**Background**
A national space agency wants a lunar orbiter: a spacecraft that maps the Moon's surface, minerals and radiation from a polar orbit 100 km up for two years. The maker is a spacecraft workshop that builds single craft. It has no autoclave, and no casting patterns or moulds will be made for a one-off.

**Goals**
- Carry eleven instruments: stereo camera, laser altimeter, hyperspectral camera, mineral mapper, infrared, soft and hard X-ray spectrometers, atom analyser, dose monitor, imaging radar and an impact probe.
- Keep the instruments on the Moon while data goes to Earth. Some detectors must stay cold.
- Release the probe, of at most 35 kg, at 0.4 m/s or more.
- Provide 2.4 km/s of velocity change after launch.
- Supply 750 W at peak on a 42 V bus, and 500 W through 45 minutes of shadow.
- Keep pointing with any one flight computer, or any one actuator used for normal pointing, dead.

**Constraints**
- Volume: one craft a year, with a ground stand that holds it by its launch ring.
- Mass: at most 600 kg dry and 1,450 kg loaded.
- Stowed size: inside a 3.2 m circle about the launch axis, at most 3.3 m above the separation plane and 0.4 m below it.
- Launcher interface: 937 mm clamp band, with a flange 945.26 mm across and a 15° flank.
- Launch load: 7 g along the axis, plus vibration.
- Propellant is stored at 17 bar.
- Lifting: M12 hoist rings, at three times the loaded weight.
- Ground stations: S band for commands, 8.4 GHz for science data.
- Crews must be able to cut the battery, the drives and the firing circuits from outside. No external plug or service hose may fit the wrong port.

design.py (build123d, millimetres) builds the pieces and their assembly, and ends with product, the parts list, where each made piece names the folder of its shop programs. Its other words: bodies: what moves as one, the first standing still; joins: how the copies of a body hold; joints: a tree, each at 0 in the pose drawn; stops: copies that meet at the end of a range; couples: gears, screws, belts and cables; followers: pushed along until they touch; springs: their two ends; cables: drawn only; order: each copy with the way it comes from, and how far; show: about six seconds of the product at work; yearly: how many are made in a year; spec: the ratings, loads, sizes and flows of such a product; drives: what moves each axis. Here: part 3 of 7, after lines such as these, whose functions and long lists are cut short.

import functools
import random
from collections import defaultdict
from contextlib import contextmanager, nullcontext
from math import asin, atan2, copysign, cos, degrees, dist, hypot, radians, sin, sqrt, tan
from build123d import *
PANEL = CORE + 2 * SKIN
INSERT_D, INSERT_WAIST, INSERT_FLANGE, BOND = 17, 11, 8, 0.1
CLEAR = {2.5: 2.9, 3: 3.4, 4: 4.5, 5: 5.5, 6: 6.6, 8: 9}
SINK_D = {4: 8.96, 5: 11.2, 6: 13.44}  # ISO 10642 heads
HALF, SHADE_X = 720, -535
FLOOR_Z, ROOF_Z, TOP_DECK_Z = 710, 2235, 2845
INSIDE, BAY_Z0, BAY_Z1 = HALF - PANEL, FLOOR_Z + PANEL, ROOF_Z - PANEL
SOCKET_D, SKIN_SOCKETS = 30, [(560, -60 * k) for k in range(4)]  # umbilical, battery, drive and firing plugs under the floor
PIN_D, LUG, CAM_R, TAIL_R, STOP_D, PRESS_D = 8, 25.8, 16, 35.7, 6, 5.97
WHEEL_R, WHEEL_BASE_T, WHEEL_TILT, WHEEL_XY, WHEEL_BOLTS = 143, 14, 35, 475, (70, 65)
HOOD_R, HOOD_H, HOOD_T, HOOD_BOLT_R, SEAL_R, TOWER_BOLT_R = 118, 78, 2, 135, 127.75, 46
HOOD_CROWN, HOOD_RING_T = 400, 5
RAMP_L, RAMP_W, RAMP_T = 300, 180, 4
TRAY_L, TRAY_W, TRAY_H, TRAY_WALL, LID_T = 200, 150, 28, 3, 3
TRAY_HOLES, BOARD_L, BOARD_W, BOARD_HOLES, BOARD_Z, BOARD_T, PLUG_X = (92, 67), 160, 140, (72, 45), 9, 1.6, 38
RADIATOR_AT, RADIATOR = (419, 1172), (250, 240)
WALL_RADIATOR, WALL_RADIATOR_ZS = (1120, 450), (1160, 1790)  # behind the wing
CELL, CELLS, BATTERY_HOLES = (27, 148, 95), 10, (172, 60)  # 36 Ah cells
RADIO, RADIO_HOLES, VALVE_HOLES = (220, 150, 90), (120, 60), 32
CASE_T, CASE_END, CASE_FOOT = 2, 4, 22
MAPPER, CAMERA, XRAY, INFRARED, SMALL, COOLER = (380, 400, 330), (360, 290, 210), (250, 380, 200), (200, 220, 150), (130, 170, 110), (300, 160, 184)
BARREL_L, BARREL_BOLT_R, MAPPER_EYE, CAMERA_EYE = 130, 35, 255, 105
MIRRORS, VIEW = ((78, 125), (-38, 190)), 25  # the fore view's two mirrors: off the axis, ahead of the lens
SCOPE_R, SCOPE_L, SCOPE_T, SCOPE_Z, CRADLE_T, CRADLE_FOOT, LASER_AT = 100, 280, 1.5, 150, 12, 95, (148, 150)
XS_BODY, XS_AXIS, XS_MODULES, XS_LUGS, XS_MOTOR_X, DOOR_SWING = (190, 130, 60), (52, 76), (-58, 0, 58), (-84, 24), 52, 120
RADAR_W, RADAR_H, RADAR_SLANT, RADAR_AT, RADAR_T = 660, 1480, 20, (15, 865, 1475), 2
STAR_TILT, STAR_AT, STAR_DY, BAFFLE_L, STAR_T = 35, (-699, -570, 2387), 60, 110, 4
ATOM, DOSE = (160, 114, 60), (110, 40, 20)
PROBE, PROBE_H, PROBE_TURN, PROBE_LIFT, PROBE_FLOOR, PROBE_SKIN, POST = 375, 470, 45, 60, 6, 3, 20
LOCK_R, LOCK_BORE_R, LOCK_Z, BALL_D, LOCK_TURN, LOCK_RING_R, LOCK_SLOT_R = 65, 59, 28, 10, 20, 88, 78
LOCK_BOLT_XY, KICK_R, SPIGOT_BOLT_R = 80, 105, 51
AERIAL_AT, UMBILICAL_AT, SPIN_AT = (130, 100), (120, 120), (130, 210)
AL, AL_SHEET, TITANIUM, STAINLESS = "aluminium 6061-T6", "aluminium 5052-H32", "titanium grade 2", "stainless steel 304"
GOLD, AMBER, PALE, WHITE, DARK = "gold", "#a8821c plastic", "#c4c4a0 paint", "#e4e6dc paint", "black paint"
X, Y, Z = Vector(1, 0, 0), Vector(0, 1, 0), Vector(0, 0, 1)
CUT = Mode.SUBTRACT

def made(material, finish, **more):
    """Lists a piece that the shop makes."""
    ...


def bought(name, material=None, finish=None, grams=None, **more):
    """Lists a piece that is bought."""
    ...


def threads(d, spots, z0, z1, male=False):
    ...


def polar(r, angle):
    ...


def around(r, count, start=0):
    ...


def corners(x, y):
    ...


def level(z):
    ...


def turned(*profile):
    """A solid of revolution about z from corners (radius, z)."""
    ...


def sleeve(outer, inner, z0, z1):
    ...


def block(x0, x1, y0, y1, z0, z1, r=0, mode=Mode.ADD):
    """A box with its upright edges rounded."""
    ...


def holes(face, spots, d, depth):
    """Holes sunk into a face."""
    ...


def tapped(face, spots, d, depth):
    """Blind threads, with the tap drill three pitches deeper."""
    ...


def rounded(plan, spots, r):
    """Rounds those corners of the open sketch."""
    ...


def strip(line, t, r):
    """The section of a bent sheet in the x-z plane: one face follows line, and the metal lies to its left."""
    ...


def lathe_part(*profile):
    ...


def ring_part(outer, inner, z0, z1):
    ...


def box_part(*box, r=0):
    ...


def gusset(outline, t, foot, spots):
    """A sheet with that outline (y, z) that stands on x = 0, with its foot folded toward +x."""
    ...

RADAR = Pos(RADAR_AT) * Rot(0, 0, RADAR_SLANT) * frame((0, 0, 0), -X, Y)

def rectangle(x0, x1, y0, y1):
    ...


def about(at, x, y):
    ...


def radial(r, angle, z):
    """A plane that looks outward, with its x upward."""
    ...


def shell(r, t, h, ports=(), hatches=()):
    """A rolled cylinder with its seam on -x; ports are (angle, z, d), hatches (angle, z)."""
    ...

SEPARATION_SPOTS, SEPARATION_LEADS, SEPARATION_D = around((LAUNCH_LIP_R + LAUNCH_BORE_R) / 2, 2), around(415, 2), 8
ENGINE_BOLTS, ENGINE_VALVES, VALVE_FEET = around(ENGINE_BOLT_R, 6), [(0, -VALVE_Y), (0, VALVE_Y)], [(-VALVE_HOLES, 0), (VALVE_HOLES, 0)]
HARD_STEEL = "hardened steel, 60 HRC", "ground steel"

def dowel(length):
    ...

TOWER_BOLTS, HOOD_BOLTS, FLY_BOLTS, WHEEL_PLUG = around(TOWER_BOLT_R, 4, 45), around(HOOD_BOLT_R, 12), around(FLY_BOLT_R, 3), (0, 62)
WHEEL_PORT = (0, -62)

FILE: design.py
@made(AL, "aluminium")
def make_cover_ring():
    """Keeps the cover's flange flat on the O-ring between the screws."""
    with BuildPart() as part:
        sleeve(2 * WHEEL_R, 2 * (HOOD_R + 6), 0, HOOD_RING_T)
        holes(level(HOOD_RING_T), HOOD_BOLTS, CLEAR[4], HOOD_RING_T)
    return part.part


@bought("ORING 253x2.5")
def make_wheel_seal():
    with BuildPart() as part:
        Torus(SEAL_R, 1.25)
    return part.part


RAMP_RUN, RAMP_RISE = polar(RAMP_L, WHEEL_TILT)
RAMP_SEAT = Pos(0, 0, RAMP_RISE / 2) * Rot(0, WHEEL_TILT, 0) * Pos(0, 0, RAMP_T)
RAMP_FEET = [(x, s * (RAMP_W / 2 - 20)) for x in (-RAMP_RUN / 2 - 24, RAMP_RUN / 2 + 36) for s in (-1, 1)]


@made(AL_SHEET, "aluminium")
def make_wheel_bracket():
    """Tilts a wheel, so that the four axes make a pyramid and any three suffice."""
    x = RAMP_RUN / 2
    with BuildPart() as part:
        extrude(strip([(-x - 34, 0), (-x, 0), (-x, RAMP_RISE), (x, 0), (x + 46, 0)], RAMP_T, RAMP_T + 1), RAMP_W / 2, both=True)
        holes(level(RAMP_T), RAMP_FEET, CLEAR[5], RAMP_T)
        holes(Plane(RAMP_SEAT), corners(*WHEEL_BOLTS), CLEAR[5], RAMP_T)
        holes(Plane(RAMP_SEAT), [WHEEL_PLUG, WHEEL_PORT], 24, RAMP_T)
        holes(Plane.YZ.offset(-x), [(0, RAMP_RISE / 2 - 5)], 110, RAMP_T)
        holes(Plane.YZ.offset(-x), [(s * WHEEL_BOLTS[1], 31) for s in (-1, 1)], 24, RAMP_T)  # for the driver
    return part.part


# ---------------------------------------------------------------- electronics, battery and radios
BOARD_SCREWS, JACK_Y = [*corners(*BOARD_HOLES), (0, -58)], 4.94 - BOARD_W / 2
D_SHELLS = ((-PLUG_X, 33.3), (PLUG_X, 47.1))  # place and jack screw spacing of D-subminiature shells A and B


@made(AL, DARK)
def make_tray():
    """One board to a tray; its two D sockets look out through the notches."""
    x, y = TRAY_L / 2, TRAY_W / 2
    with BuildPart() as part:
        block(-x, x, -y, y, 0, TRAY_H, r=6)
        with BuildSketch(level(TRAY_H)) as room:
            Rectangle(TRAY_L - 2 * TRAY_WALL, TRAY_W - 32)
            Rectangle(TRAY_L - 28, TRAY_W - 2 * TRAY_WALL)
            fillet(room.vertices(), 4.5)
        extrude(amount=2 - TRAY_H, mode=CUT)
        with BuildSketch(level(2)), Locations(*BOARD_SCREWS):
            Circle(4)
        extrude(amount=BOARD_Z - 2)
        for at, span in D_SHELLS:
            block(at - span / 2 - 5.5, at + span / 2 + 5.5, -y, 2 * TRAY_WALL - y, BOARD_Z, TRAY_H, mode=CUT)
        holes(level(TRAY_H), corners(*TRAY_HOLES), CLEAR[5], TRAY_H)
        tapped(level(BOARD_Z), BOARD_SCREWS, 3, 5.5)
    return part.part


@made(AL, DARK)
def make_tray_lid():
    with BuildPart() as part:
        block(-TRAY_L / 2, TRAY_L / 2, -TRAY_W / 2, TRAY_W / 2, 0, LID_T, r=6)
        with BuildSketch(level(LID_T)):
            for x, y in corners(42, 30):
                with Locations((x, y)):
                    SlotOverall(76, 8, rotation=degrees(atan2(y, x)))
        extrude(amount=-1, mode=CUT)
        holes(level(LID_T), corners(*TRAY_HOLES), CLEAR[5], LID_T)
    return part.part


def board():
    with BuildPart() as part:
        block(-BOARD_L / 2, BOARD_L / 2, -BOARD_W / 2, BOARD_W / 2, 0, BOARD_T)
        holes(level(BOARD_T), BOARD_SCREWS + [(at + s * span / 2, JACK_Y) for at, span in D_SHELLS for s in (-1, 1)], 3.2, BOARD_T)
    return part.part


@made("FR4", "green")
def make_processor_board():
    return board()


@made("FR4", "green")
def make_driver_board():
    return board()


@made("FR4", "green")
def make_power_board():
    return board()


@made("FR4", "green")
def make_firing_board():
    return board()


PAD_T, PAD_W, PRESSER_T, PRESSER_PLAY, BATTERY_FLOOR, BATTERY_H, BATTERY_WALL = 1, 130, 6, 5, 5, 80, 10
CELL_PITCH = CELL[0] + PAD_T

CELLS_L, STACK_END, BATTERY_Y = CELLS * CELL_PITCH, (CELLS * CELL_PITCH + PAD_T) / 2, CELL[1] / 2 + 5
POCKET_END, PRESSER_SCREWS = STACK_END + PRESSER_T + PRESSER_PLAY, [(y, z) for y in (-35, 35) for z in (24, 66)]


@made(AL, DARK)
def make_battery_frame():
    """Four screws close the stack, whatever the cells measure, before it is potted; the floor carries its heat to the plugs."""
    with BuildPart() as part:
        block(-BATTERY_HOLES[0] - 9, BATTERY_HOLES[0] + 9, -BATTERY_Y, BATTERY_Y, 0, 8, r=6)
        block(-STACK_END - BATTERY_WALL, POCKET_END + BATTERY_WALL, -BATTERY_Y, BATTERY_Y, 8, BATTERY_H)
        block(-STACK_END, POCKET_END, 4 - BATTERY_Y, BATTERY_Y - 4, BATTERY_FLOOR, BATTERY_H, r=8.5, mode=CUT)
        holes(level(8), corners(*BATTERY_HOLES), CLEAR[5], 8)
        holes(Plane.YZ.offset(POCKET_END + BATTERY_WALL), PRESSER_SCREWS, 6, BATTERY_WALL)
    return part.part


@made("silicone", "grey rubber")
def make_cell_pad():
    """Self-adhesive; it parts two cans, and gives as they swell."""
    return box_part(-PAD_W / 2, PAD_W / 2, 0, CELL[2] - 5, -PAD_T / 2, PAD_T / 2)


@made(AL, "aluminium")
def make_cell_presser():
    return box_part(-PAD_W / 2, PAD_W / 2, 0, CELL[2] - 5, 0, PRESSER_T, r=3)


@bought("polyimide foil heater 28 V 15 W with thermostat and thermal fuse, 50 x 240", "polyimide", AMBER, 15)
def make_battery_heater():
    return box_part(-120, 120, -25, 25, 0, 0.3)


TERMINAL_Y, TERMINAL_H = 50, 6


@bought("prismatic lithium-ion cell 3.7 V 36 Ah, sleeved, with thermistor and bypass protection", "aluminium", "aluminium", 950)
def make_cell():
    with BuildPart() as part:
        block(-CELL[0] / 2, CELL[0] / 2, -CELL[1] / 2, CELL[1] / 2, 0, CELL[2], r=7)
        with BuildSketch(level(CELL[2])), Locations((0, -TERMINAL_Y), (0, TERMINAL_Y)):
            Circle(7)
        extrude(amount=TERMINAL_H)
    return part.part


LINK = (-CELL[0] / 2 - 9, CELL[0] / 2 + 9, -9, 9, 0, 1.5)


@made("aluminium 1050-H14", "aluminium")
def make_cell_link():
    return box_part(*LINK, r=4)


@bought("weld-in strip fuse 30 A 58 V", "aluminium", "white plastic", 6)
def make_battery_fuse():
    """Takes the place of the middle link."""
    with BuildPart() as part:
        block(*LINK, r=4)
        block(-5, 5, -9, 9, 0, 8)
    return part.part


@made(AL_SHEET, PALE)
def make_radiator():
    return box_part(-RADIATOR[0] / 2, RADIATOR[0] / 2, -RADIATOR[1] / 2, RADIATOR[1] / 2, 0, 2, r=3)


@made(AL_SHEET, WHITE)
def make_wall_radiator():
    return box_part(*about((0, 0), WALL_RADIATOR[0] / 2, WALL_RADIATOR[1] / 2), 0, 2, r=3)


# The four sockets under the floor differ in shell, thread and key, so that no plug fits the wrong one
def circular_socket(d):
    r = SOCKET_D / 2
    return lathe_part((0, -PANEL - 8), (r, -PANEL - 8), (r, 0), (r + 5, 0), (r + 5, 3), (d / 2, 3), (d / 2, 17), (0, 17))


def circular_plug(d):
    r = d / 2
    return lathe_part((r, 4), (r + 4, 4), (r + 4, 22), (r - 1, 28), (0, 28), (0, 17), (r, 17))


def coupling(d, male=False):
    return threads(d, [(0, 0)], 3 if male else 4, 17, male)


@bought("circular umbilical socket, 26 ways of 7.5 A, key N, M27 coupling, potted in a 25 mm panel", "aluminium", "nickel", 65, threads=coupling(27, True))
def make_ground_socket():
    return circular_socket(27)


@bought("flight cap for a circular socket, key N, M27 coupling", "aluminium", "nickel", 40, threads=coupling(27))
def make_ground_cap():
    return circular_plug(27)


@bought("circular battery socket, 19 ways of 13 A, key A, M24 coupling, potted in a 25 mm panel", "aluminium", "nickel", 60, threads=coupling(24, True))
def make_skin_socket():
    return circular_socket(24)


@bought("safing plug for a circular socket, key A, M24 coupling", "aluminium", "red paint", 40, threads=coupling(24))
def make_safing_plug():
    """Changed for an arming plug on the pad, as are those of the drives and the firing lines."""
    return circular_plug(24)


@bought("circular socket, 10 ways of 7.5 A, key B, M20 coupling, potted in a 25 mm panel", "aluminium", "nickel", 55, threads=coupling(20, True))
def make_drive_socket():
    return circular_socket(20)


@bought("safing plug for a circular socket, key B, M20 coupling", "aluminium", "red paint", 30, threads=coupling(20))
def make_drive_plug():
    return circular_plug(20)


@bought("circular socket, 4 ways of 13 A, key C, M16 coupling, potted in a 25 mm panel", "aluminium", "nickel", 50, threads=coupling(16, True))
def make_firing_socket():
    return circular_socket(16)


@bought("safing plug for a circular socket, key C, M16 coupling", "aluminium", "red paint", 25, threads=coupling(16))
def make_firing_plug():
    return circular_plug(16)


def radio():
    x, y = RADIO[0] / 2, RADIO[1] / 2
    with BuildPart() as part:
        block(-x - 18, x + 18, -y, y, 0, 4, r=4)
        block(-x, x, -y, y, 4, RADIO[2], r=4)
        for s in (-1, 1):
            block(s * 50 - 20, s * 50 + 20, -y - 6, -y, 40, 52)
        holes(level(4), corners(*RADIO_HOLES), CLEAR[5], 4)
    return part.part


@bought("S-band transponder 28 V 25 W", "aluminium", DARK, 3200)
def make_transponder():
    return radio()


@bought("X-band transmitter with amplifier 28 V 60 W", "aluminium", DARK, 3500)
def make_transmitter():
    return radio()


@bought("gyro and accelerometer package 28 V 30 W", "aluminium", DARK, 4500)
def make_gyro_package():
    return radio()


@bought("C-band radar altimeter and UHF telemetry unit with fused 36 V battery, 4.3 GHz 1 W", "aluminium", DARK, 4500)
def make_probe_radio():
    return radio()


@bought("S-band radar transmitter and two-channel receiver 2.38 GHz, two antenna ports, 28 V 40 W", "aluminium", DARK, 3500)
def make_radar_unit():
    return radio()


@bought("UHF telemetry receiver 28 V 5 W", "aluminium", DARK, 1500)
def make_uhf_receiver():
    return radio()


MAST_H, MAST_BOLTS = 130, around(50, 3, 90)


@made(AL, GOLD)
def make_antenna_mast():
    with BuildPart() as part:
        turned((37, 0), (58, 0), (58, 5), (40, 5), (40, MAST_H), (37, MAST_H))
        holes(level(5), MAST_BOLTS, CLEAR[5], 5)
    return part.part


@bought("S-band quadrifilar antenna in a radome, 50 ohm", "glass-epoxy", "white plastic", 250)
def make_s_band_antenna():
    return lathe_part((0, -10), (36.95, -10), (36.95, 0), (56, 0), (56, 30), (48, 48), (28, 58), (0, 60))


@bought("four-quadrant sun sensor on a mast", "aluminium", "#5a7a62 paint", 150)
def make_sun_sensor():
    with BuildPart() as part:
        block(-40, 40, -20, 20, 0, 6, r=8)
        turned((0, 6), (20, 6), (20, 60), (24, 60), (14, 100), (0, 100))
        holes(level(6), VALVE_FEET, CLEAR[5], 6)
    return part.part


# ---------------------------------------------------------------- instruments: feet on z = 0, looking along +y
BARREL_BOLTS, WASHER_H = around(BARREL_BOLT_R, 3, 90), 4
COOLER_Y, COOLER_POST, COOLER_POST_D, SHADE_POSTS = 35, 40, 12, [(x, y) for x in (-110, 110) for y in (50, 150)]
GRATING_BOX, COLD_FINGER = (-70, 70, -110, MAPPER[1] / 2 - CASE_END - BARREL_L), (0, 20)
GRATING_SCREWS, ROD_Z = [(x, y - 22) for x, y in corners(55, 70)], MAPPER[2] + 6


def case_feet(size):
    return corners(size[0] / 2 + CASE_FOOT - 9, size[1] / 2 - 25)


def case(size, roof_holes=(), port=None):
    """A hat section; an end plate is welded into each end."""
    w, top, foot = size[0] / 2 - CASE_T, size[2] - CASE_T, size[0] / 2 + CASE_FOOT
    with BuildPart() as part:
        extrude(strip([(-foot, 0), (-w, 0), (-w, top), (w, top), (w, 0), (foot, 0)], CASE_T, CASE_T), size[1] / 2, both=True)
        holes(level(CASE_T), case_feet(size), CLEAR[5], CASE_T)
        if roof_holes:
            holes(level(size[2]), roof_holes, CLEAR[5], CASE_T)
            holes(level(size[2]), [port], 28, CASE_T)
    return part.part


def end_plate(size, eye=None, slots=(), cable=False):
    """eye: the height of a lens barrel's seat; slots: (x, y, wide, high)."""
    w, h = size[0] / 2 - CASE_T - BOND, size[2] - CASE_T - BOND
    with BuildPart() as part:
        with BuildSketch() as plan:
            Polygon(*rectangle(-w, w, 0.3, h), align=None)
            rounded(plan, [(-w, h), (w, h)], CASE_T)
            for x, y, wide, high in slots:
                with Locations((x, y)):
                    RectangleRounded(wide, high, 3, mode=CUT)
        extrude(amount=CASE_END)
        if eye:
            holes(level(CASE_END), [(0, eye)], 48, CASE_END)
            holes(level(CASE_END), [(x, eye + y) for x, y in BARREL_BOLTS], CLEAR[4], CASE_END)
        if cable:
            holes(level(CASE_END), [(0, 30)], 16, CASE_END)
    return part.part


@made(AL_SHEET, WHITE)
def make_mapper_case():
    return case(MAPPER, [(x, y + COOLER_Y) for x, y in case_feet(COOLER)] + GRATING_SCREWS, COLD_FINGER)


@bought("Offner grating spectrograph with slit and HgCdTe array on a cold finger, 0.43 to 3.0 micron, 28 V 12 W", "aluminium", GOLD, 2800,
        threads=threads(5, GRATING_SCREWS, MAPPER[2] - CASE_T, MAPPER[2] - CASE_T - 12))
def make_mapper_spectrograph():
    """Hangs under the case's roof, with its slit at the telescope's end."""
    top = MAPPER[2] - CASE_T
    with BuildPart() as part:
        block(*GRATING_BOX, MAPPER_EYE - 55, top, r=8)
        with BuildSketch(level(top)), Locations(COLD_FINGER):
            Circle(10)
        extrude(amount=ROD_Z - top)
        holes(level(top), GRATING_SCREWS, 5, 12)
    return part.part


@bought("three-mirror reflecting telescope, all aluminium, f/3.6, 0.4 to 3.0 micron", "aluminium", DARK, 900, threads=threads(4, BARREL_BOLTS, 0, -7))
def make_mapper_telescope():
    """It has no glass, which would stop the water band near 3 micron."""
    with BuildPart() as part:
        block(-55, 55, -60, 60, -BARREL_L, 0, r=8)
        holes(Plane.XY, [(0, 0)], 46, 60)
        holes(Plane.XY, BARREL_BOLTS, 4, 7)
    return part.part


@made("copper", "copper")
def make_cold_rod():
    """From the cold finger to the cooler's roof."""
    return ring_part(16, 0, ROD_Z, MAPPER[2] + COOLER_POST + COOLER[2] - CASE_T)


@made("phenolic laminate", "brown plastic")
def make_cooler_post():
    """Four carry the cooler, and four its shade. Each end has a screw of its own, so that no metal bridges it: 2 mW/K."""
    with BuildPart() as part:
        sleeve(COOLER_POST_D, 0, 0, COOLER_POST)
        tapped(level(COOLER_POST), [(0, 0)], 5, 9.5)
        tapped(Plane.XY.reverse(), [(0, 0)], 5, 9.5)
    return part.part


@made("phenolic laminate", "brown plastic")
def make_insulating_washer():
    return ring_part(14, CLEAR[5], 0, WASHER_H)


@made(AL_SHEET, WHITE)
def make_mapper_front():
    return end_plate(MAPPER, MAPPER_EYE)


@made(AL_SHEET, WHITE)
def make_mapper_back():
    return end_plate(MAPPER, cable=True)


@made(AL_SHEET, WHITE)
def make_cooler_case():
    """The mineral mapper's passive cooler."""
    return case(COOLER)


@made(AL_SHEET, WHITE)
def make_cooler_end():
    with BuildPart() as part:
        add(end_plate(COOLER))
        holes(level(CASE_END), SHADE_POSTS, CLEAR[5], CASE_END)
    return part.part


@made(AL_SHEET, GOLD)
def make_cooler_shade():
    """Hides the warm Moon from the cooler."""
    with BuildPart() as part:
        block(-255, 195, 24, 279, 0, CASE_T, r=8)
        holes(level(CASE_T), SHADE_POSTS, CLEAR[5], CASE_T)
    return part.part


@made(AL_SHEET, DARK)
def make_camera_case():
    return case(CAMERA)


@made(AL_SHEET, DARK)
def make_camera_front():
    """Slots for the fore, nadir and aft views."""
    side = MIRRORS[0][0] + (CAMERA[1] - CASE_END - MIRRORS[0][1]) * tan(radians(VIEW)) - 10
    return end_plate(CAMERA, slots=[(x, CAMERA_EYE, 44, 110) for x in (-side, 0, side)])


@made(AL_SHEET, DARK)
def make_camera_back():
    return end_plate(CAMERA, CAMERA_EYE)


BENCH_T, MIRROR_POST = 6, (40, 12, 150)


@made(AL, DARK)
def make_camera_bench():
    with BuildPart() as part:
        block(-CAMERA[0] / 2 - CASE_FOOT, CAMERA[0] / 2 + CASE_FOOT, -CAMERA[1] / 2, CAMERA[1] / 2, 0, BENCH_T, r=4)
        holes(level(BENCH_T), case_feet(CAMERA), CLEAR[5], BENCH_T)
    return part.part


@made(AL, DARK)
def make_mirror_post():
    wide, deep, high = MIRROR_POST
    return box_part(-wide / 2, wide / 2, -8 - deep, -8, 0, high)


@bought("flat silvered mirror 40 x 80 x 8", "glass", "chrome", 65)
def make_fold_mirror():
    return box_part(-20, 20, -8, 0, CAMERA_EYE - 40, CAMERA_EYE + 40)


@made(AL_SHEET, GOLD)
def make_hard_xray_case():
    return case(XRAY)


GRID_Y, GRID_T, GRID_CELLS, GRID_PITCH, GRID_CELL = 105, 15, 9, 14, 11
GRID_BOX, GRID_SCREWS = about((0, GRID_Y), 75, 75), [(x, GRID_Y + y) for x, y in corners(69, 50)]


@made(TITANIUM, "dark grey steel")
def make_hard_xray_collimator():
    with BuildPart() as part:
        block(*GRID_BOX, 0, GRID_T, r=8)
        with BuildSketch(), Locations((0, GRID_Y)), GridLocations(GRID_PITCH, GRID_PITCH, GRID_CELLS, GRID_CELLS):
            Circle(GRID_CELL / 2)
        extrude(amount=GRID_T, mode=CUT)
        holes(level(GRID_T), GRID_SCREWS, CLEAR[4], GRID_T)
    return part.part


@made(AL_SHEET, GOLD)
def make_hard_xray_front():
    with BuildPart() as part:
        add(end_plate(XRAY, slots=[(0, GRID_Y, GRID_CELLS * GRID_PITCH, GRID_CELLS * GRID_PITCH)]))
        holes(level(CASE_END), GRID_SCREWS, CLEAR[4], CASE_END)
    return part.part


@made(AL_SHEET, GOLD)
def make_hard_xray_back():
    return end_plate(XRAY, cable=True)


@bought("cadmium zinc telluride detector array, nine modules, with caesium iodide shield", "aluminium", "steel", 7000, threads=threads(4, GRID_SCREWS, 0, -13))
def make_hard_xray_detector():
    with BuildPart() as part:
        block(*GRID_BOX, -120, 0, r=8)
        holes(Plane.XY, GRID_SCREWS, 4, 13)
    return part.part


FINS, FIN_PITCH, FIN_H, FIN_L, STRAP = 11, 22, 30, 340, (60, 150, 5)
FIN_SECTION = [(-(FINS - 1) * FIN_PITCH / 2 - 2, 0), ((FINS - 1) * FIN_PITCH / 2 + 2, 0),
               *[(((FINS - 1) / 2 - k) * FIN_PITCH + dx, z) for k in range(FINS) for dx, z in ((2, 5), (2, FIN_H), (-2, FIN_H), (-2, 5))][1:-1]]


@made("aluminium 6063-T6", "aluminium")
def make_radiator_pedestal():
    """Carries the detector's heat out through the blanket."""
    wide, high, wall = STRAP
    with BuildPart() as part:
        with BuildSketch(), Locations((0, high / 2)):
            Rectangle(wide, high)
            Rectangle(wide - 2 * wall, high - 2 * wall, mode=CUT)
        extrude(amount=FIN_L / 2 - 20, both=True)
    return part.part


@made("aluminium 6063-T6", WHITE)
def make_hard_xray_radiator():
    with BuildPart() as part:
        with BuildSketch():
            Polygon(*FIN_SECTION, align=None)
        extrude(amount=FIN_L / 2, both=True)
    return part.part


@made(AL_SHEET, GOLD)
def make_infrared_case():
    return case(INFRARED)


@made(AL_SHEET, GOLD)
def make_infrared_front():
    return end_plate(INFRARED, INFRARED[2] / 2)


@made(AL_SHEET, GOLD)
def make_infrared_back():
    return end_plate(INFRARED, cable=True)


@made(AL_SHEET, "#1e2a22 paint")
def make_small_case():
    """For the hyperspectral camera, the ion monitor and the probe's mass spectrometer."""
    return case(SMALL)


@made(AL_SHEET, "#1e2a22 paint")
def make_small_front():
    return end_plate(SMALL, SMALL[2] / 2)


@made(AL_SHEET, "#1e2a22 paint")
def make_small_back():
    return end_plate(SMALL, cable=True)


@made(AL, DARK)
def make_lens_barrel():
    """Its flange lies under z = 0, with the lens behind it and the detector on its far end."""
    with BuildPart() as part:
        turned((23.5, 0), (42, 0), (42, -7), (28, -7), (28, -BARREL_L), (20, -BARREL_L), (20, -60), (23, -60), (23, -0.5))
        holes(Plane.XY, BARREL_BOLTS, 4, 7)
    return part.part


@bought("mounted lens group 46 x 58, f/4 (140 mm in the stereo camera)", "glass", "#20303c plastic", 220)
def make_lens():
    with BuildPart() as part:
        with BuildSketch(Plane.XZ):
            with BuildLine():
                Polyline((0, -2), (0, -60), (22.97, -60), (22.97, -6))
                RadiusArc((22.97, -6), (0, -2), -68)
            make_face()
        revolve(axis=Axis.Z)
    return part.part


CAMERA_BORE_R = 36


@made(AL, DARK)
def make_camera_barrel():
    """Wide behind the lens, where the fore and aft views fall 28 mm off the axis."""
    with BuildPart() as part:
        turned((23.5, 0), (42, 0), (42, -BARREL_L), (CAMERA_BORE_R, -BARREL_L), (CAMERA_BORE_R, -63), (21.5, -63), (21.5, -60), (23, -60), (23, -0.5))
        tapped(Plane.XY, BARREL_BOLTS, 4, 8)
    return part.part


def detector(outer=28, bore=20):
    r = bore - 0.05
    return lathe_part((0, -BARREL_L - 10), (outer, -BARREL_L - 10), (outer, -BARREL_L), (r, -BARREL_L), (r, 3 - BARREL_L), (0, 3 - BARREL_L))


@bought("CMOS detector head with cooler and bias electronics, 28 V 3 W", "aluminium", GOLD, 120)
def make_detector():
    return detector()


@bought("focal plane of three CMOS lines, 28 long and 28 apart, with bias electronics, 28 V 2 W", "aluminium", GOLD, 250)
def make_camera_detector():
    return detector(48, CAMERA_BORE_R)


@bought("CMOS detector head behind a wedge filter, 64 bands of 0.4 to 0.95 micron, 28 V 3 W", "aluminium", GOLD, 130)
def make_wedge_detector():
    return detector()


@bought("grating spectrograph with slit and cooled InGaAs line, 0.93 to 2.4 micron, 28 V 3 W", "aluminium", GOLD, 600)
def make_infrared_spectrograph():
    with BuildPart() as part:
        add(detector())
        block(-45, 45, -45, 45, -BARREL_L - 66, -BARREL_L - 10, r=6)
    return part.part


@bought("open electrostatic ion analyser with channel multipliers and high-voltage supply, 28 V 3 W", "aluminium", "steel", 450, threads=threads(4, BARREL_BOLTS, 0, -7))
def make_ion_analyser():
    with BuildPart() as part:
        turned((18, 0), (42, 0), (42, -7), (30, -7), (30, -BARREL_L - 10), (0, -BARREL_L - 10), (0, -40), (18, -40))
        holes(Plane.XY, BARREL_BOLTS, 4, 7)
    return part.part


HOOD_FLANGE = 4


def hood(length, mouth):
    with BuildPart() as part:
        turned((24, 0), (42, 0), (42, HOOD_FLANGE), (27, HOOD_FLANGE), (27, 20), (mouth + 2, length - 6), (mouth + 2, length), (mouth, length), (24, 16))
        holes(level(HOOD_FLANGE), BARREL_BOLTS, CLEAR[4], HOOD_FLANGE)
    return part.part


@made(AL, DARK)
def make_lens_hood():
    return hood(45, 29)


@made(AL, DARK)
def make_star_baffle():
    return hood(BAFFLE_L, 29)


STAR = Pos(STAR_AT) * Rot(0, -STAR_TILT, 0)
STAR_LEG, STAR_W = 116, 220
STAR_LINE = [(p.X - STAR_AT[0], p.Z - ROOF_Z) for p in ((STAR * Pos(x, 0, -STAR_T)).position for x in (-55, STAR_LEG))]
STAR_HEEL = STAR_LINE[1][0] + STAR_LINE[1][1] * tan(radians(STAR_TILT))
STAR_FOOT, CHEEK_T, CHEEK_FOOT, CHEEK_TOE = 34, 3, 27, -18
STAR_FEET, CHEEK_SCREWS = [(STAR_HEEL + 22, y) for y in (-STAR_W / 2 + 15, STAR_W / 2 - 15)], [(17, x) for x in (5, 115, 225)]


@made(AL_SHEET, GOLD)
def make_star_bracket():
    seat = Plane(Pos(0, 0, STAR_AT[2] - ROOF_Z) * Rot(0, -STAR_TILT, 0))
    with BuildPart() as part:
        extrude(strip([*STAR_LINE, (STAR_HEEL, 0), (STAR_HEEL + STAR_FOOT, 0)], STAR_T, STAR_T + 1), STAR_W / 2, both=True)
        holes(level(STAR_T), STAR_FEET, CLEAR[5], STAR_T)
        holes(seat, [(0, -STAR_DY), (0, STAR_DY)], 48, STAR_T)
        holes(seat, [(x, y + s * STAR_DY) for x, y in BARREL_BOLTS for s in (-1, 1)], CLEAR[4], STAR_T)
    return part.part


def star_cheek(side):
    """Welded along one edge of the bracket, and screwed to the roof: the two close it to a box, under its wrap."""
    tip, ridge = ((p.X - STAR_AT[0], p.Z - ROOF_Z) for p in ((STAR * Pos(x, 0, 0)).position for x in (-55, STAR_LEG + STAR_T)))
    heel = ridge[0] + (ridge[1] - 12) * tan(radians(STAR_TILT))
    outline = [(CHEEK_TOE, 0), (heel, 0), (heel, 12), ridge, tip, (CHEEK_TOE, 12)]
    return gusset([(-side * x, z) for x, z in outline], CHEEK_T, CHEEK_FOOT, [(out, -side * x) for out, x in CHEEK_SCREWS])


@made(AL_SHEET, GOLD)
def make_star_front_cheek():
    return star_cheek(-1)


@made(AL_SHEET, GOLD)
def make_star_back_cheek():
    return star_cheek(1)


STAR_FACE, STAR_FACE_T = (134, 122), 2


@made(AL_SHEET, GOLD)
def make_star_face():
    """Joins the baffles' mouths and carries their blanket."""
    with BuildPart() as part:
        block(-STAR_FACE[0], STAR_FACE[0], -STAR_FACE[1], STAR_FACE[1], 0, STAR_FACE_T, r=12)
        holes(level(STAR_FACE_T), [(0, -STAR_DY), (0, STAR_DY)], 58, STAR_FACE_T)
    return part.part


@made(AL_SHEET, DARK)
def make_telescope_tube():
    return shell(SCOPE_R, SCOPE_T, SCOPE_L)


SCOPE_BORE, MIRROR_FLANGE, RECEIVER_L = SCOPE_R - SCOPE_T - BOND, 3, 60


@made(AL, "chrome")
def make_telescope_mirror():
    """Its flange seats on the tube's end."""
    with BuildPart() as part:
        with BuildSketch(Plane.XZ):
            with BuildLine():
                Polyline((20, 14), (20, -MIRROR_FLANGE), (SCOPE_R, -MIRROR_FLANGE), (SCOPE_R, 0), (SCOPE_BORE, 0), (SCOPE_BORE, 22), (SCOPE_BORE - 3, 22))
                RadiusArc((SCOPE_BORE - 3, 22), (20, 14), 550)
            make_face()
        revolve(axis=Axis.Z)
        tapped(Plane((0, 0, -MIRROR_FLANGE), x_dir=-X, z_dir=-Z), BARREL_BOLTS, 4, 8.5)
    return part.part


@bought("avalanche photodiode receiver with 1064 nm filter, aligning cell and timing unit, 28 V 5 W", "aluminium", GOLD, 450)
def make_laser_receiver():
    """Its nose looks through the mirror's hole, at -z."""
    with BuildPart() as part:
        turned((0, -10), (19.95, -10), (19.95, 0), (42, 0), (42, 5), (28, 5), (28, RECEIVER_L), (0, RECEIVER_L))
        holes(level(5), BARREL_BOLTS, CLEAR[4], 5)
    return part.part


@made(AL_SHEET, DARK)
def make_telescope_spider():
    with BuildPart() as part:
        with BuildSketch():
            Circle(SCOPE_BORE)
            Circle(SCOPE_BORE - 7, mode=CUT)
            Circle(26)
            with PolarLocations(SCOPE_BORE / 2, 3, 90):
                Rectangle(SCOPE_BORE - 8, 6)
        extrude(amount=6)
    return part.part


@bought("convex secondary mirror 50 x 10", "glass", "chrome", 45)
def make_secondary_mirror():
    return ring_part(50, 0, -10, 0)


CRADLE_HOLES, CRADLE_YS = [(-CRADLE_FOOT, 0), (CRADLE_FOOT, 0)], (50, 210)


@made(AL, "aluminium")
def make_telescope_cradle():
    """Its ear carries the laser beside the telescope."""
    x, z = LASER_AT
    with BuildPart() as part:
        with BuildSketch(Plane.XZ) as side:
            outline = [(-108, 0), (108, 0), (108, 12), (60, 12), (60, 40), (x + 44, z - 44), (x + 44, z + 44), (x - 44, z + 44), (x - 44, SCOPE_Z), (-112, SCOPE_Z - 10), (-112, 100), (-60, 40), (-60, 12), (-108, 12)]
            Polygon(*outline, align=None)
            rounded(side, outline[3:8] + outline[10:13], 12)
            with Locations((0, SCOPE_Z)):
                Circle(SCOPE_R + BOND, mode=CUT)
            with Locations(LASER_AT):
                Circle(28.1, mode=CUT)
        extrude(amount=CRADLE_T / 2, both=True)
        holes(level(12), CRADLE_HOLES, 6, 12)
    return part.part


@bought("pulsed Nd:YAG laser 1064 nm with beam expander, 28 V 15 W", "aluminium", "aluminium", 2200)
def make_laser():
    return lathe_part((0, 0), (28, 0), (28, 260), (20, 260), (20, 250), (0, 250))


# Soft X-ray spectrometer: its back on z = 0, looking along +z, the door's axis along x
XS_SCREWS, XS_BACK, XS_MODULE_Y, XS_SHAFT_D = [(0, -43), (0, 43)], corners(87, 57), -12, 6
XS_KNUCKLES = (XS_LUGS[0] + 10.2, XS_LUGS[1] - 10.2)
DOOR_MOTOR, MOTOR_BOLTS = "planetary gear motor 22 mm, 28 V, 2 rpm, 0.25 N m, stall 0.4", [(-8.5, 0), (8.5, 0)]


@made(AL, "aluminium")
def make_soft_xray_housing():
    (l, w, h), (y, z) = XS_BODY, XS_AXIS
    with BuildPart() as part:
        block(-l / 2, l / 2, -w / 2, w / 2, 0, h, r=5)
        block(15 - l / 2, l / 2 - 15, 4 - w / 2, w / 2 - 4, 0, h - 12, r=9, mode=CUT)
        for x in XS_LUGS:
            block(x - 4, x + 4, y - 6, y + 6, h, z + 6)
        block(XS_MOTOR_X - 4, XS_MOTOR_X, y - 13, y + 13, h, z + 11)
        for x in XS_MODULES:
            block(x - 17, x + 17, XS_MODULE_Y - 34, XS_MODULE_Y + 34, h - 12, h, r=4.5, mode=CUT)
        holes(level(h), [(x, XS_MODULE_Y + dy) for x in XS_MODULES for _, dy in XS_SCREWS], 3, 12)
        holes(Plane.YZ.offset(XS_LUGS[1] + 4), [XS_AXIS], XS_SHAFT_D, XS_LUGS[1] - XS_LUGS[0] + 8)
        holes(Plane.YZ.offset(XS_MOTOR_X), [XS_AXIS], 12, 4)
        holes(Plane.YZ.offset(XS_MOTOR_X), [(y + dy, z) for dy, _ in MOTOR_BOLTS], CLEAR[2.5], 4)
        tapped(Plane.XY.reverse(), XS_BACK, 4, 10)
    return part.part


XS_WINDOWS, XS_WELL = [(x, y) for x in (-8.5, 8.5) for y in (-25.5, -8.5, 8.5, 25.5)], 46


@made(AL, "aluminium")
def make_soft_xray_collimator():
    """Behind each of eight windows a deep bore narrows a detector's view to 14 degrees each way."""
    with BuildPart() as part:
        block(-24, 24, -49, 49, 0, 8, r=3)
        block(-16.5, 16.5, -33.5, 33.5, -XS_WELL, 0, r=5)
        for spot in XS_WINDOWS:
            block(*about(spot, 7, 7), 5, 8, r=2.5, mode=CUT)
        holes(level(5), XS_WINDOWS, 13, 5 + XS_WELL)
        holes(level(8), XS_SCREWS, CLEAR[3], 8)
        holes(level(8), XS_SCREWS, 6.5, 3.5)
    return part.part


@bought("ladder of eight swept charge X-ray detectors with filters", "ceramic", "white plastic", 40)
def make_soft_xray_detector():
    return box_part(-16.5, 16.5, -33.5, 33.5, -XS_WELL - 6, -XS_WELL, r=5)


@made(AL, "aluminium")
def make_xray_door():
    y, z = XS_AXIS
    with BuildPart() as part:
        block(-90, 90, -62, y - 18, z - 7, z - 4, r=4)
        for x in XS_KNUCKLES:
            block(x - 6, x + 6, y - 28, y + 7, z - 7, z + 7)
        holes(Plane.YZ.offset(90), [XS_AXIS], XS_SHAFT_D, 180)
        holes(level(z + 7), [(x, y) for x in XS_KNUCKLES], 3, 7)
    return part.part


XS_SHAFT_L = XS_MOTOR_X - 5 - XS_LUGS[0] + 4


@made("stainless steel 303", "steel")
def make_door_shaft():
    """The motor's shaft is bonded into its end."""
    r = XS_SHAFT_D / 2 - 0.015
    return lathe_part((0, 0), (r - 0.3, 0), (r, 0.3), (r, XS_SHAFT_L), (2.025, XS_SHAFT_L), (2.025, XS_SHAFT_L - 8), (0, XS_SHAFT_L - 8))


@bought(DOOR_MOTOR, "steel", "#8a8460 paint", 80, threads=threads(2.5, MOTOR_BOLTS, 0, -5))
def make_door_motor():
    with BuildPart() as part:
        turned((0, -54), (11, -54), (11, 0), (5.98, 0), (5.98, 2), (2.03, 2), (2.03, -10), (0, -10))
        holes(Plane.XY, MOTOR_BOLTS, 2.5, 5)
    return part.part


@bought(DOOR_MOTOR, "steel", "steel", 3)
def make_door_motor_shaft():
    return ring_part(4, 0, -9.95, 12)


XS_STANDOFF, XS_FEET, XS_BRACKET_T = 90, [(x, y) for x in (-80, 80) for y in (22, 52)], 4


@made(AL_SHEET, "aluminium")
def make_soft_xray_bracket():
    """Its upright on x = 0 closes the housing's back."""
    upright = Plane.YZ
    with BuildPart() as part:
        extrude(strip([(-64, 0), (0, 0), (0, XS_STANDOFF + XS_BODY[1] / 2)], XS_BRACKET_T, XS_BRACKET_T + 1), XS_BODY[0] / 2, both=True)
        holes(level(XS_BRACKET_T), [(-y, x) for x, y in XS_FEET], CLEAR[5], XS_BRACKET_T)
        holes(upright, [(x, XS_STANDOFF + y) for x, y in XS_BACK], CLEAR[4], XS_BRACKET_T)
        holes(upright, [(0, XS_STANDOFF)], 16, XS_BRACKET_T)
    return part.part


ATOM_FEET = [(x, s * (ATOM[1] / 2 + 8)) for x in (-60, -10) for s in (-1, 1)]
ATOM_HEAD_X, DEFLECTOR_SCREWS, DEFLECTOR_T = ATOM[0] / 2 + 5, [(46, 0), (0, -48), (0, 48)], 6


@made(AL, GOLD)
def make_atom_analyser():
    """A box that runs out into a round nose over the deck's edge."""
    (l, w, h), x = ATOM, ATOM_HEAD_X
    with BuildPart() as part:
        block(-l / 2, 5, -w / 2 - 15, w / 2 + 15, 0, 5)
        block(-l / 2, x, -w / 2, w / 2, 0, h - 15)
        with BuildSketch(), Locations((x, 0)):
            Circle(w / 2)
        extrude(amount=h - 15)
        block(-l / 2, 12, -w / 2, w / 2, 0, h)
        fillet(part.edges().filter_by(Axis.Z).filter_by(lambda e: abs(e.center().X - 5) < 0.01 and abs(abs(e.center().Y) - w / 2) < 0.01), 9)
        block(4 - l / 2, x + 30, 4 - w / 2 + 12, w / 2 - 16, 0, h - 19, r=9, mode=CUT)
        holes(level(5), ATOM_FEET, CLEAR[5], 5)
        holes(level(h - 15), [(x, 0)], 24, 4)  # down to the time-of-flight cell
        tapped(level(h - 15), [(x + dx, dy) for dx, dy in DEFLECTOR_SCREWS], 5, 12)
        holes(Plane.YZ.offset(4 - l / 2), [(0, 20)], 12, 4)
    return part.part


@made(AL, "#1e2a22 paint")
def make_atom_deflector():
    """Stands on three washers: atoms come in by the slit under its rim, and its cone turns them down into the analyser."""
    with BuildPart() as part:
        turned((0, -WASHER_H - 4), (1, -WASHER_H - 4), (9, 0), (56, 0), (56, DEFLECTOR_T - 2), (54, DEFLECTOR_T), (0, DEFLECTOR_T))
        holes(level(DEFLECTOR_T), DEFLECTOR_SCREWS, CLEAR[5], DEFLECTOR_T)
    return part.part


DOSE_FEET = [(-DOSE[0] / 2 - 7, 0), (DOSE[0] / 2 + 7, 0)]


@made(AL, "aluminium")
def make_dose_monitor():
    l, w, h = DOSE
    with BuildPart() as part:
        block(-l / 2 - 14, l / 2 + 14, -w / 2, w / 2, 0, 3)
        block(-l / 2, l / 2, -w / 2, w / 2, 0, h)
        block(3 - l / 2, l / 2 - 3, 3 - w / 2, w / 2 - 3, 0, h - 3, r=4.5, mode=CUT)
        holes(level(h), [(30, 0)], 28, 1.5)  # thin window over the diode
        holes(level(3), DOSE_FEET, CLEAR[5], 3)
        holes(Plane.XZ.offset(w / 2), [(0, 9)], 8, 3)
    return part.part


@bought("silicon diode dosimeter with amplifier, 28 V 0.4 W", "aluminium", "green plastic", 60)
def make_dose_detector():
    return box_part(-45, 45, -12, 12, 5, DOSE[2] - 3, r=2)


@bought("time-of-flight cell with channel electron multipliers and high-voltage supply", "aluminium", "steel", 900)
def make_atom_detector():
    with BuildPart() as part:
        block(-40, ATOM_HEAD_X + 18, -32, 32, 4, ATOM[2] - 19, r=5)
        holes(level(ATOM[2] - 19), [(ATOM_HEAD_X, 0)], 24, 15)
    return part.part


HELIX_R, HELIX_WIRE, HELIX_PITCH, HELIX_TURNS, HELIX_BASE_T = 32, 4, 14, 9, 8
HELIX_FEET = around(50, 3, 90)


@made(AL, "aluminium")
def make_helix_base():
    with BuildPart() as part:
        sleeve(116, 0, 0, HELIX_BASE_T)
        holes(level(HELIX_BASE_T), HELIX_FEET, CLEAR[5], HELIX_BASE_T)
    return part.part


@made("phenolic laminate", "black plastic")
def make_helix_former():
    return ring_part(2 * HELIX_R - HELIX_WIRE - BOND, 50, 0, HELIX_PITCH * HELIX_TURNS + 20)


@made("copper", "steel")
def make_helix():
    """UHF antenna that hears the falling probe."""
    with BuildPart() as part:
        with BuildLine():
            path = Helix(HELIX_PITCH, HELIX_PITCH * HELIX_TURNS, HELIX_R)
        with BuildSketch(Plane(path @ 0, z_dir=path % 0)):
            Circle(HELIX_WIRE / 2)
        sweep(is_frenet=True)
    return part.part


RADAR_ENDS = [(p.X, p.Y - HALF) for p in ((RADAR * Pos(x, 0, -RADAR_T)).position for x in (RADAR_W / 2 - 20, 20 - RADAR_W / 2))]
WEDGE_H = RADAR_H - 80
RADAR_FEET = [(x, y) for x in (RADAR_ENDS[0][0] - 45, RADAR_ENDS[1][0] + 45) for y in (-560, 0, 560)]


@made(AL_SHEET, GOLD)
def make_radar_wedge():
    """Holds the radar's antenna at its look angle."""
    (x0, z0), (x1, z1) = RADAR_ENDS
    with BuildPart() as part:
        extrude(strip([(x0 - 55, 0), (x0, 0), (x0, z0), (x1, z1), (x1, 0), (x1 + 55, 0)], RADAR_T, RADAR_T), WEDGE_H / 2, both=True)
        holes(level(RADAR_T), RADAR_FEET, CLEAR[5], RADAR_T)
        holes(Plane(((x0 + x1) / 2, 0, (z0 + z1) / 2), x_dir=(x1 - x0, 0, z1 - z0), z_dir=(z0 - z1, 0, x1 - x0)).offset(RADAR_T), [(0, y) for y in (-430, 0, 430)], 360, RADAR_T)
    return part.part


APERTURE_T, APERTURE_H, APERTURE_FOOT, APERTURE_LIP = 1.5, 345, 30, 25
GUSSET_ZS, GUSSET_T, GUSSET_SCREWS = (1358, 1830, 2160), 2, [(15, 30), (15, 110)]
SILL, SILL_X, SILL_SCREWS = (150, 22, 10), -640, [(-55, 0), (55, 0)]
APERTURE_FEET = [(z, 18) for z in (1010, 1350, 1820, 2170)]
# Openings toward the Moon: from and to in z, from and to off the shaded wall
APERTURES = [(1900, 2130, 22, 178), (1950, 2040, 210, 300), (1400, 1460, 50, 170), (1540, 1600, 50, 170), (1680, 1740, 50, 170), (1050, 1260, 45, 255), (1275, 1335, 120, 180), (812, 968, 27, 183), (750, 775, 85, 105)]


@made(AL_SHEET, GOLD)
def make_aperture_plate():
    """Its foot lies on the shaded wall, at z = 0; x runs up the craft. Its lip stiffens the free edge between the gussets."""
    z0, z1 = BAY_Z0 + 5, BAY_Z1 - 5
    with BuildPart() as part:
        section = strip([(APERTURE_LIP, APERTURE_H), (-APERTURE_T, APERTURE_H), (-APERTURE_T, 0), (APERTURE_FOOT, 0)], APERTURE_T, APERTURE_T)
        extrude(Pos(z0, 0, 0) * Rot(0, 0, 90) * section, z1 - z0, dir=X)
        with BuildSketch(Plane.XZ):
            for x0, x1, y0, y1 in APERTURES:
                with Locations(((x0 + x1) / 2, (y0 + y1) / 2)):
                    RectangleRounded(x1 - x0, y1 - y0, 2)
        extrude(amount=APERTURE_T, mode=CUT)
        holes(level(APERTURE_T), APERTURE_FEET, CLEAR[5], APERTURE_T)
    return part.part


@made(AL_SHEET, GOLD)
def make_aperture_gusset():
    """Welded behind the plate, between the instruments, and screwed to the wall."""
    return gusset([(0, 0), (130, 0), (130, 12), (12, APERTURE_H - 20), (0, APERTURE_H - 20)], GUSSET_T, 25, GUSSET_SCREWS)


@made(AL, GOLD)
def make_aperture_sill():
    """Welded along the plate's lower edge, and screwed to the floor."""
    l, w, h = SILL
    with BuildPart() as part:
        block(-l / 2, l / 2, -w / 2, w / 2, 0, h)
        holes(level(h), SILL_SCREWS, CLEAR[5], h)
    return part.part

# ---------------------------------------------------------------- impact probe and ball lock: z = 0 on the round deck
LOCK_BOLTS, KICK_SPOTS, SPIGOT_BOLTS = corners(LOCK_BOLT_XY, LOCK_BOLT_XY), around(KICK_R, 3), around(SPIGOT_BOLT_R, 4, 45)
BALL_ANGLES, SLOT_ANGLES, BALL_R = range(0, 360, 60), (110, 230, 350), LOCK_R - BALL_D / 2
LOCK_SHOULDER, LOCK_TOP, LOCK_RING_H, BALL_TRAVEL, POCKET_R = 17, 50, 19.8, 4.3, 8
LOCK_BASE_T, LOCK_FILLET, CAGE_BOLTS = 8, 0.6, around(LOCK_SLOT_R, 6, 20)
ANCHOR, RING_POST, PULLER_ANGLE, PULLER_R, PULL = polar(116, 330), polar(82, 258), 180, 128, 8


@made("aluminium 7075-T6", "aluminium")
def make_lock_base():
    top = level(LOCK_BASE_T)
    with BuildPart() as part:
        sleeve(250, 2 * LOCK_R, 0, LOCK_BASE_T)
        holes(top, LOCK_BOLTS, CLEAR[5], LOCK_BASE_T)
        holes(top, KICK_SPOTS, 5, LOCK_BASE_T)
        holes(top, [ANCHOR], PRESS_D, LOCK_BASE_T)
        with Locations(Plane.XY.reverse()), Locations(*[(x, -y) for x, y in CAGE_BOLTS]):
            CounterSinkHole(CLEAR[5] / 2, SINK_D[5] / 2, counter_sink_angle=90)
    return part.part


@made("stainless steel 420", "dark grey steel")
def make_lock_body():
    """The balls' cage: hardened, ground inside and out, and coated with dry film, as is the spigot."""
    with BuildPart() as part:
        turned((LOCK_BORE_R, LOCK_BASE_T), (LOCK_RING_R, LOCK_BASE_T), (LOCK_RING_R, LOCK_SHOULDER), (LOCK_R, LOCK_SHOULDER), (LOCK_R, LOCK_TOP), (LOCK_BORE_R + 1, LOCK_TOP), (LOCK_BORE_R, LOCK_TOP - 1))
        fillet(part.edges().filter_by_position(Axis.Z, LOCK_SHOULDER, LOCK_SHOULDER).filter_by(GeomType.CIRCLE).sort_by(SortBy.RADIUS)[0], LOCK_FILLET)
        holes(level(LOCK_SHOULDER), CAGE_BOLTS + [polar(LOCK_SLOT_R, a) for a in SLOT_ANGLES], 5, LOCK_SHOULDER - LOCK_BASE_T)
        for angle in BALL_ANGLES:
            holes(Plane((*polar(LOCK_R, angle), LOCK_Z), z_dir=(*polar(1, angle), 0)), [(0, 0)], BALL_D + 0.2, 8)
    return part.part


RING_BORE, RING_FIXINGS = 2 * LOCK_R + 0.1, around(LOCK_SLOT_R, 3, 45)


@made("bearing steel 100Cr6", "bright steel")
def make_lock_ring():
    """Holds the balls in until it has turned its pockets to them; its slots end on the guide screws. It runs on dry film."""
    with BuildPart() as part:
        with BuildSketch(level(LOCK_SHOULDER)):
            Circle(LOCK_RING_R)
            Circle(RING_BORE / 2, mode=CUT)
            with Locations(*[polar(BALL_R + BALL_TRAVEL + BALL_D / 2 - POCKET_R, a - LOCK_TURN) for a in BALL_ANGLES]):
                Circle(POCKET_R, mode=CUT)
            for a in SLOT_ANGLES:
                SlotArc(Edge.make_circle(LOCK_SLOT_R, start_angle=a - LOCK_TURN, end_angle=a), 6.1, mode=CUT)
        extrude(amount=LOCK_RING_H)
        with Locations(level(LOCK_SHOULDER)):
            Cone(RING_BORE / 2 + 1, RING_BORE / 2 - 1, 2, align=(Align.CENTER, Align.CENTER, Align.MIN), mode=CUT)
        holes(level(LOCK_SHOULDER + LOCK_RING_H), [RING_POST], STOP_D + BOND, LOCK_RING_H)
        holes(level(LOCK_SHOULDER + LOCK_RING_H), RING_FIXINGS, CLEAR[5], LOCK_RING_H)  # screwed down by these while it is milled
        holes(Plane((*polar(LOCK_RING_R, PULLER_ANGLE), LOCK_Z), z_dir=(*polar(1, PULLER_ANGLE), 0)), [(0, 0)], 6.2, 8)
    return part.part


SHOULDER_HEAD, PUSHER_GUIDE = 4.5, 45


def shoulder_screw(length):
    with BuildPart() as part:
        turned((0, -8), (2.5, -8), (2.5, 0), (3, 0), (3, length), (5, length), (5, length + SHOULDER_HEAD), (0, length + SHOULDER_HEAD))
        socket(length + SHOULDER_HEAD, 3, 2.5)
    return part.part


@bought("shoulder screw 6 x 20, thread M5 x 8, 12.9", "alloy steel", "steel", 9, threads=threads(5, [(0, 0)], 0, -8, True))
def make_guide_screw():
    return shoulder_screw(LOCK_RING_H + 0.2)


@bought("shoulder screw 6 x 45, thread M5 x 8, 12.9", "alloy steel", "steel", 14, threads=threads(5, [(0, 0)], 0, -8, True))
def make_pusher_screw():
    return shoulder_screw(PUSHER_GUIDE)


@bought("BALL 10")
def make_lock_ball():
    with BuildPart() as part:
        Sphere(BALL_D / 2)
    return part.part


@bought("hardened dowel pin 6 m6 x 55, steel, ISO 8734", *HARD_STEEL, 12.2)
def make_anchor_post():
    return dowel(55)


# The lock spring turns the ring with 11 N m; three kick springs of 80 N send the probe off at 0.5 m/s
LOCK_SPRING_L, LOCK_SPRING_D, LOCK_SPRING_WIRE, LOCK_SPRING_Z = dist(ANCHOR, RING_POST) - STOP_D, 16, 2.2, 46
LOCK_SPRING_COILS, LOCK_SPRING_FREE = 22, 72
KICK_Z, KICK_STROKE, PUSHER_CAP = LOCK_BASE_T, 30, 3
KICK_D, KICK_WIRE, KICK_L, KICK_COILS, KICK_FREE = 22, 2.2, PROBE_LIFT - KICK_Z - PUSHER_CAP, 11, 82


@made(STAINLESS, "steel")
def make_lock_spring():
    return ring_part(LOCK_SPRING_D, LOCK_SPRING_D - 2 * LOCK_SPRING_WIRE, 0, LOCK_SPRING_L)


@made(STAINLESS, "steel")
def make_kick_spring():
    return ring_part(KICK_D, KICK_D - 2 * KICK_WIRE, 0, KICK_L)


@made("stainless steel 303", "steel")
def make_pusher():
    """Its spring pushes the probe off; it then stops under the head of its screw, so that nothing flies free."""
    floor_, top = PUSHER_GUIDE - KICK_STROKE, KICK_L + PUSHER_CAP
    return lathe_part((3.05, floor_ - 6), (7.5, floor_ - 6), (8, floor_ - 5.5), (8, KICK_L), (12, KICK_L), (12, top), (5.1, top), (5.1, floor_), (3.05, floor_))


PIN_PULLER, PULLER_FEET = "pyrotechnic pin puller, pin 6, stroke 8, 28 V, fires at 3.5 A in 10 ms", [(PULLER_R + 25, -22), (PULLER_R + 25, 22)]


@bought(PIN_PULLER, "titanium", "titanium", 150)
def make_pin_puller():
    with BuildPart() as part:
        block(PULLER_R, PULLER_R + 50, -13, 13, 0, LOCK_Z + 13, r=3)
        block(PULLER_R + 15, PULLER_R + 35, -30, 30, 0, 5)
        holes(Plane.YZ.offset(PULLER_R + 20 + PULL), [(0, LOCK_Z)], 6.05, 20 + PULL)
        holes(level(5), PULLER_FEET, CLEAR[5], 5)
    return part.part


@bought(PIN_PULLER, "steel", "steel", 15)
def make_puller_pin():
    with BuildPart() as part:
        with BuildSketch(Plane.YZ.offset(PULLER_R + 20)), Locations((0, LOCK_Z)):
            Circle(3)
        extrude(amount=LOCK_RING_R - 6 - PULLER_R - 20)
    return part.part


PILOT_D, PILOT_L, PILOT_TAPER = 2 * LOCK_BORE_R - 0.1, 5, 1.5
DIMPLE_D = BALL_D * sqrt(2) + PILOT_D - 2 * BALL_R + 0.1


@made("stainless steel 420", "dark grey steel")
def make_probe_spigot():
    """The balls sit in its six cones. Only its short pilot fits the bore; the rest tapers, so that it can't bind, and is out before the pushers stop."""
    r, pilot, nose = PILOT_D / 2, LOCK_TOP - PILOT_L, LOCK_TOP - KICK_STROKE
    with BuildPart() as part:
        turned((50, nose), (r, nose), (r, LOCK_TOP), (LOCK_R - 0.2, LOCK_TOP), (LOCK_R - 0.2, PROBE_LIFT), (44, PROBE_LIFT), (44, pilot - 2), (50, pilot - 8))
        fillet(part.edges().filter_by_position(Axis.Z, LOCK_TOP, LOCK_TOP).filter_by(GeomType.CIRCLE).sort_by(SortBy.RADIUS)[0], LOCK_FILLET)
        tapped(level(PROBE_LIFT), around(SPIGOT_BOLT_R, 4, 45 + PROBE_TURN), 5, 12)
        for angle in BALL_ANGLES:
            with Locations(radial(r, angle, LOCK_Z)):
                CounterSinkHole(2, DIMPLE_D / 2, 12, counter_sink_angle=90)
        with BuildSketch(Plane.XZ):
            Polygon((r - PILOT_TAPER, nose), (r, nose), (r, pilot), align=None)
        revolve(axis=Axis.Z, mode=CUT)
    return part.part


POST_XY, POST_L = PROBE / 2 - PROBE_SKIN - POST / 2, PROBE_H - 2 * PROBE_FLOOR
ROCKET_BOLTS, PROBE_EYE, HEAD_AT, HEAD_T = around(69, 4), (120, -120), (78, 295), 5
PROBE_GEAR = Pos(105, -30) * Rot(0, 0, -90)  # radio, trays and camera lie across the axis from the mass spectrometer, and balance it
PROBE_SWITCHES = around(KICK_R + 8.5, 3, -PROBE_TURN)[1:]  # over two of the pushers
SIDE_SCREWS = [(s * POST_XY, z - 8 * s) for s in (-1, 1) for z in (45, 230, 410)]


def probe_plate():
    block(-PROBE / 2, PROBE / 2, -PROBE / 2, PROBE / 2, 0, PROBE_FLOOR, r=2)
    with Locations(level(PROBE_FLOOR)), Locations(*corners(POST_XY, POST_XY)):
        CounterSinkHole(CLEAR[5] / 2, SINK_D[5] / 2, counter_sink_angle=90)


@made(AL, "aluminium")
def make_probe_floor():
    with BuildPart() as part:
        probe_plate()
        holes(level(PROBE_FLOOR), [(0, 0)], 70, PROBE_FLOOR)
        with Locations(Plane.XY.reverse()), Locations(*SPIGOT_BOLTS):
            CounterSinkHole(CLEAR[5] / 2, SINK_D[5] / 2, counter_sink_angle=90)
        holes(level(PROBE_FLOOR), ROCKET_BOLTS, 5, PROBE_FLOOR)
        holes(level(PROBE_FLOOR), [(UMBILICAL_AT[0], -UMBILICAL_AT[1])], 24, PROBE_FLOOR)
        holes(level(PROBE_FLOOR), [(x, -y) for x, y in PROBE_SWITCHES], SEPARATION_D + BOND, PROBE_FLOOR)
        holes(level(PROBE_FLOOR), [(PROBE_EYE[0], -PROBE_EYE[1])], 48, PROBE_FLOOR)
        holes(level(PROBE_FLOOR), [(PROBE_EYE[0] + x, y - PROBE_EYE[1]) for x, y in BARREL_BOLTS], CLEAR[4], PROBE_FLOOR)
    return part.part


@made(AL, "aluminium")
def make_probe_lid():
    with BuildPart() as part:
        probe_plate()
    return part.part


@made(AL, "aluminium")
def make_probe_post():
    with BuildPart() as part:
        block(-POST / 2, POST / 2, -POST / 2, POST / 2, 0, POST_L)
        tapped(level(POST_L), [(0, 0)], 5, 12)
        tapped(Plane.XY.reverse(), [(0, 0)], 5, 12)
        for x, z in SIDE_SCREWS:
            tapped(radial(POST / 2, 180 if x > 0 else 270, z), [(0, 0)], 4, 10.5)
    return part.part


@made(AL, "aluminium")
def make_probe_side():
    """Screwed on, so that the braking motor and the camera can be reached."""
    with BuildPart() as part:
        block(PROBE_SKIN - PROBE / 2, PROBE / 2 - PROBE_SKIN, 0, POST_L, 0, PROBE_SKIN)
        holes(level(PROBE_SKIN), [(-HEAD_AT[0], HEAD_AT[1] + 24)], 20, PROBE_SKIN)  # vent and cable way
        holes(level(PROBE_SKIN), [(s * AERIAL_AT[0], AERIAL_AT[1] - PROBE_FLOOR) for s in (-1, 1)], 12, PROBE_SKIN)
        holes(level(PROBE_SKIN), [(SPIN_AT[0], SPIN_AT[1] - PROBE_FLOOR)], 13, PROBE_SKIN)
        with Locations(level(PROBE_SKIN)), Locations(*SIDE_SCREWS):
            CounterSinkHole(CLEAR[4] / 2, SINK_D[4] / 2, counter_sink_angle=90)
    return part.part


@bought("C-band patch antenna in a radome, 4.3 GHz, 50 ohm", "glass-epoxy", "black plastic", 60)
def make_altimeter_antenna():
    return lathe_part((0, -12), (5.95, -12), (5.95, 0), (25, 0), (25, 10), (21, 14), (0, 14))


@bought("UHF helical stub antenna, 50 ohm", "glass-epoxy", "#1e2a22 plastic", 70)
def make_telemetry_antenna():
    return lathe_part((0, -12), (5.95, -12), (5.95, 0), (25, 0), (25, 4), (12, 4), (12, 86), (8, 90), (0, 90))


@bought("zero-force separation plug on a pedestal, 12 ways of 5 A", "aluminium", "aluminium", 110)
def make_umbilical_plug():
    """Charges the probe, talks to it, and turns its safe-and-arm unit."""
    with BuildPart() as part:
        block(-40, 40, -20, 20, 0, 6, r=8)
        turned((0, 6), (14, 6), (14, PROBE_LIFT - 8), (7, PROBE_LIFT - 8), (7, PROBE_LIFT + 3), (6, PROBE_LIFT + 4), (0, PROBE_LIFT + 4))
        holes(level(6), VALVE_FEET, CLEAR[5], 6)
    return part.part


@bought("zero-force separation socket, 12 ways of 5 A", "aluminium", "aluminium", 40)
def make_umbilical_socket():
    return lathe_part((8, -7.5), (15, -7.5), (15, 0), (11.95, 0), (11.95, 14), (0, 14), (0, 4.5), (7.1, 4.5), (7.1, -6.5))


SHELF_POS, PROBE_SHELF_T = 335, 10
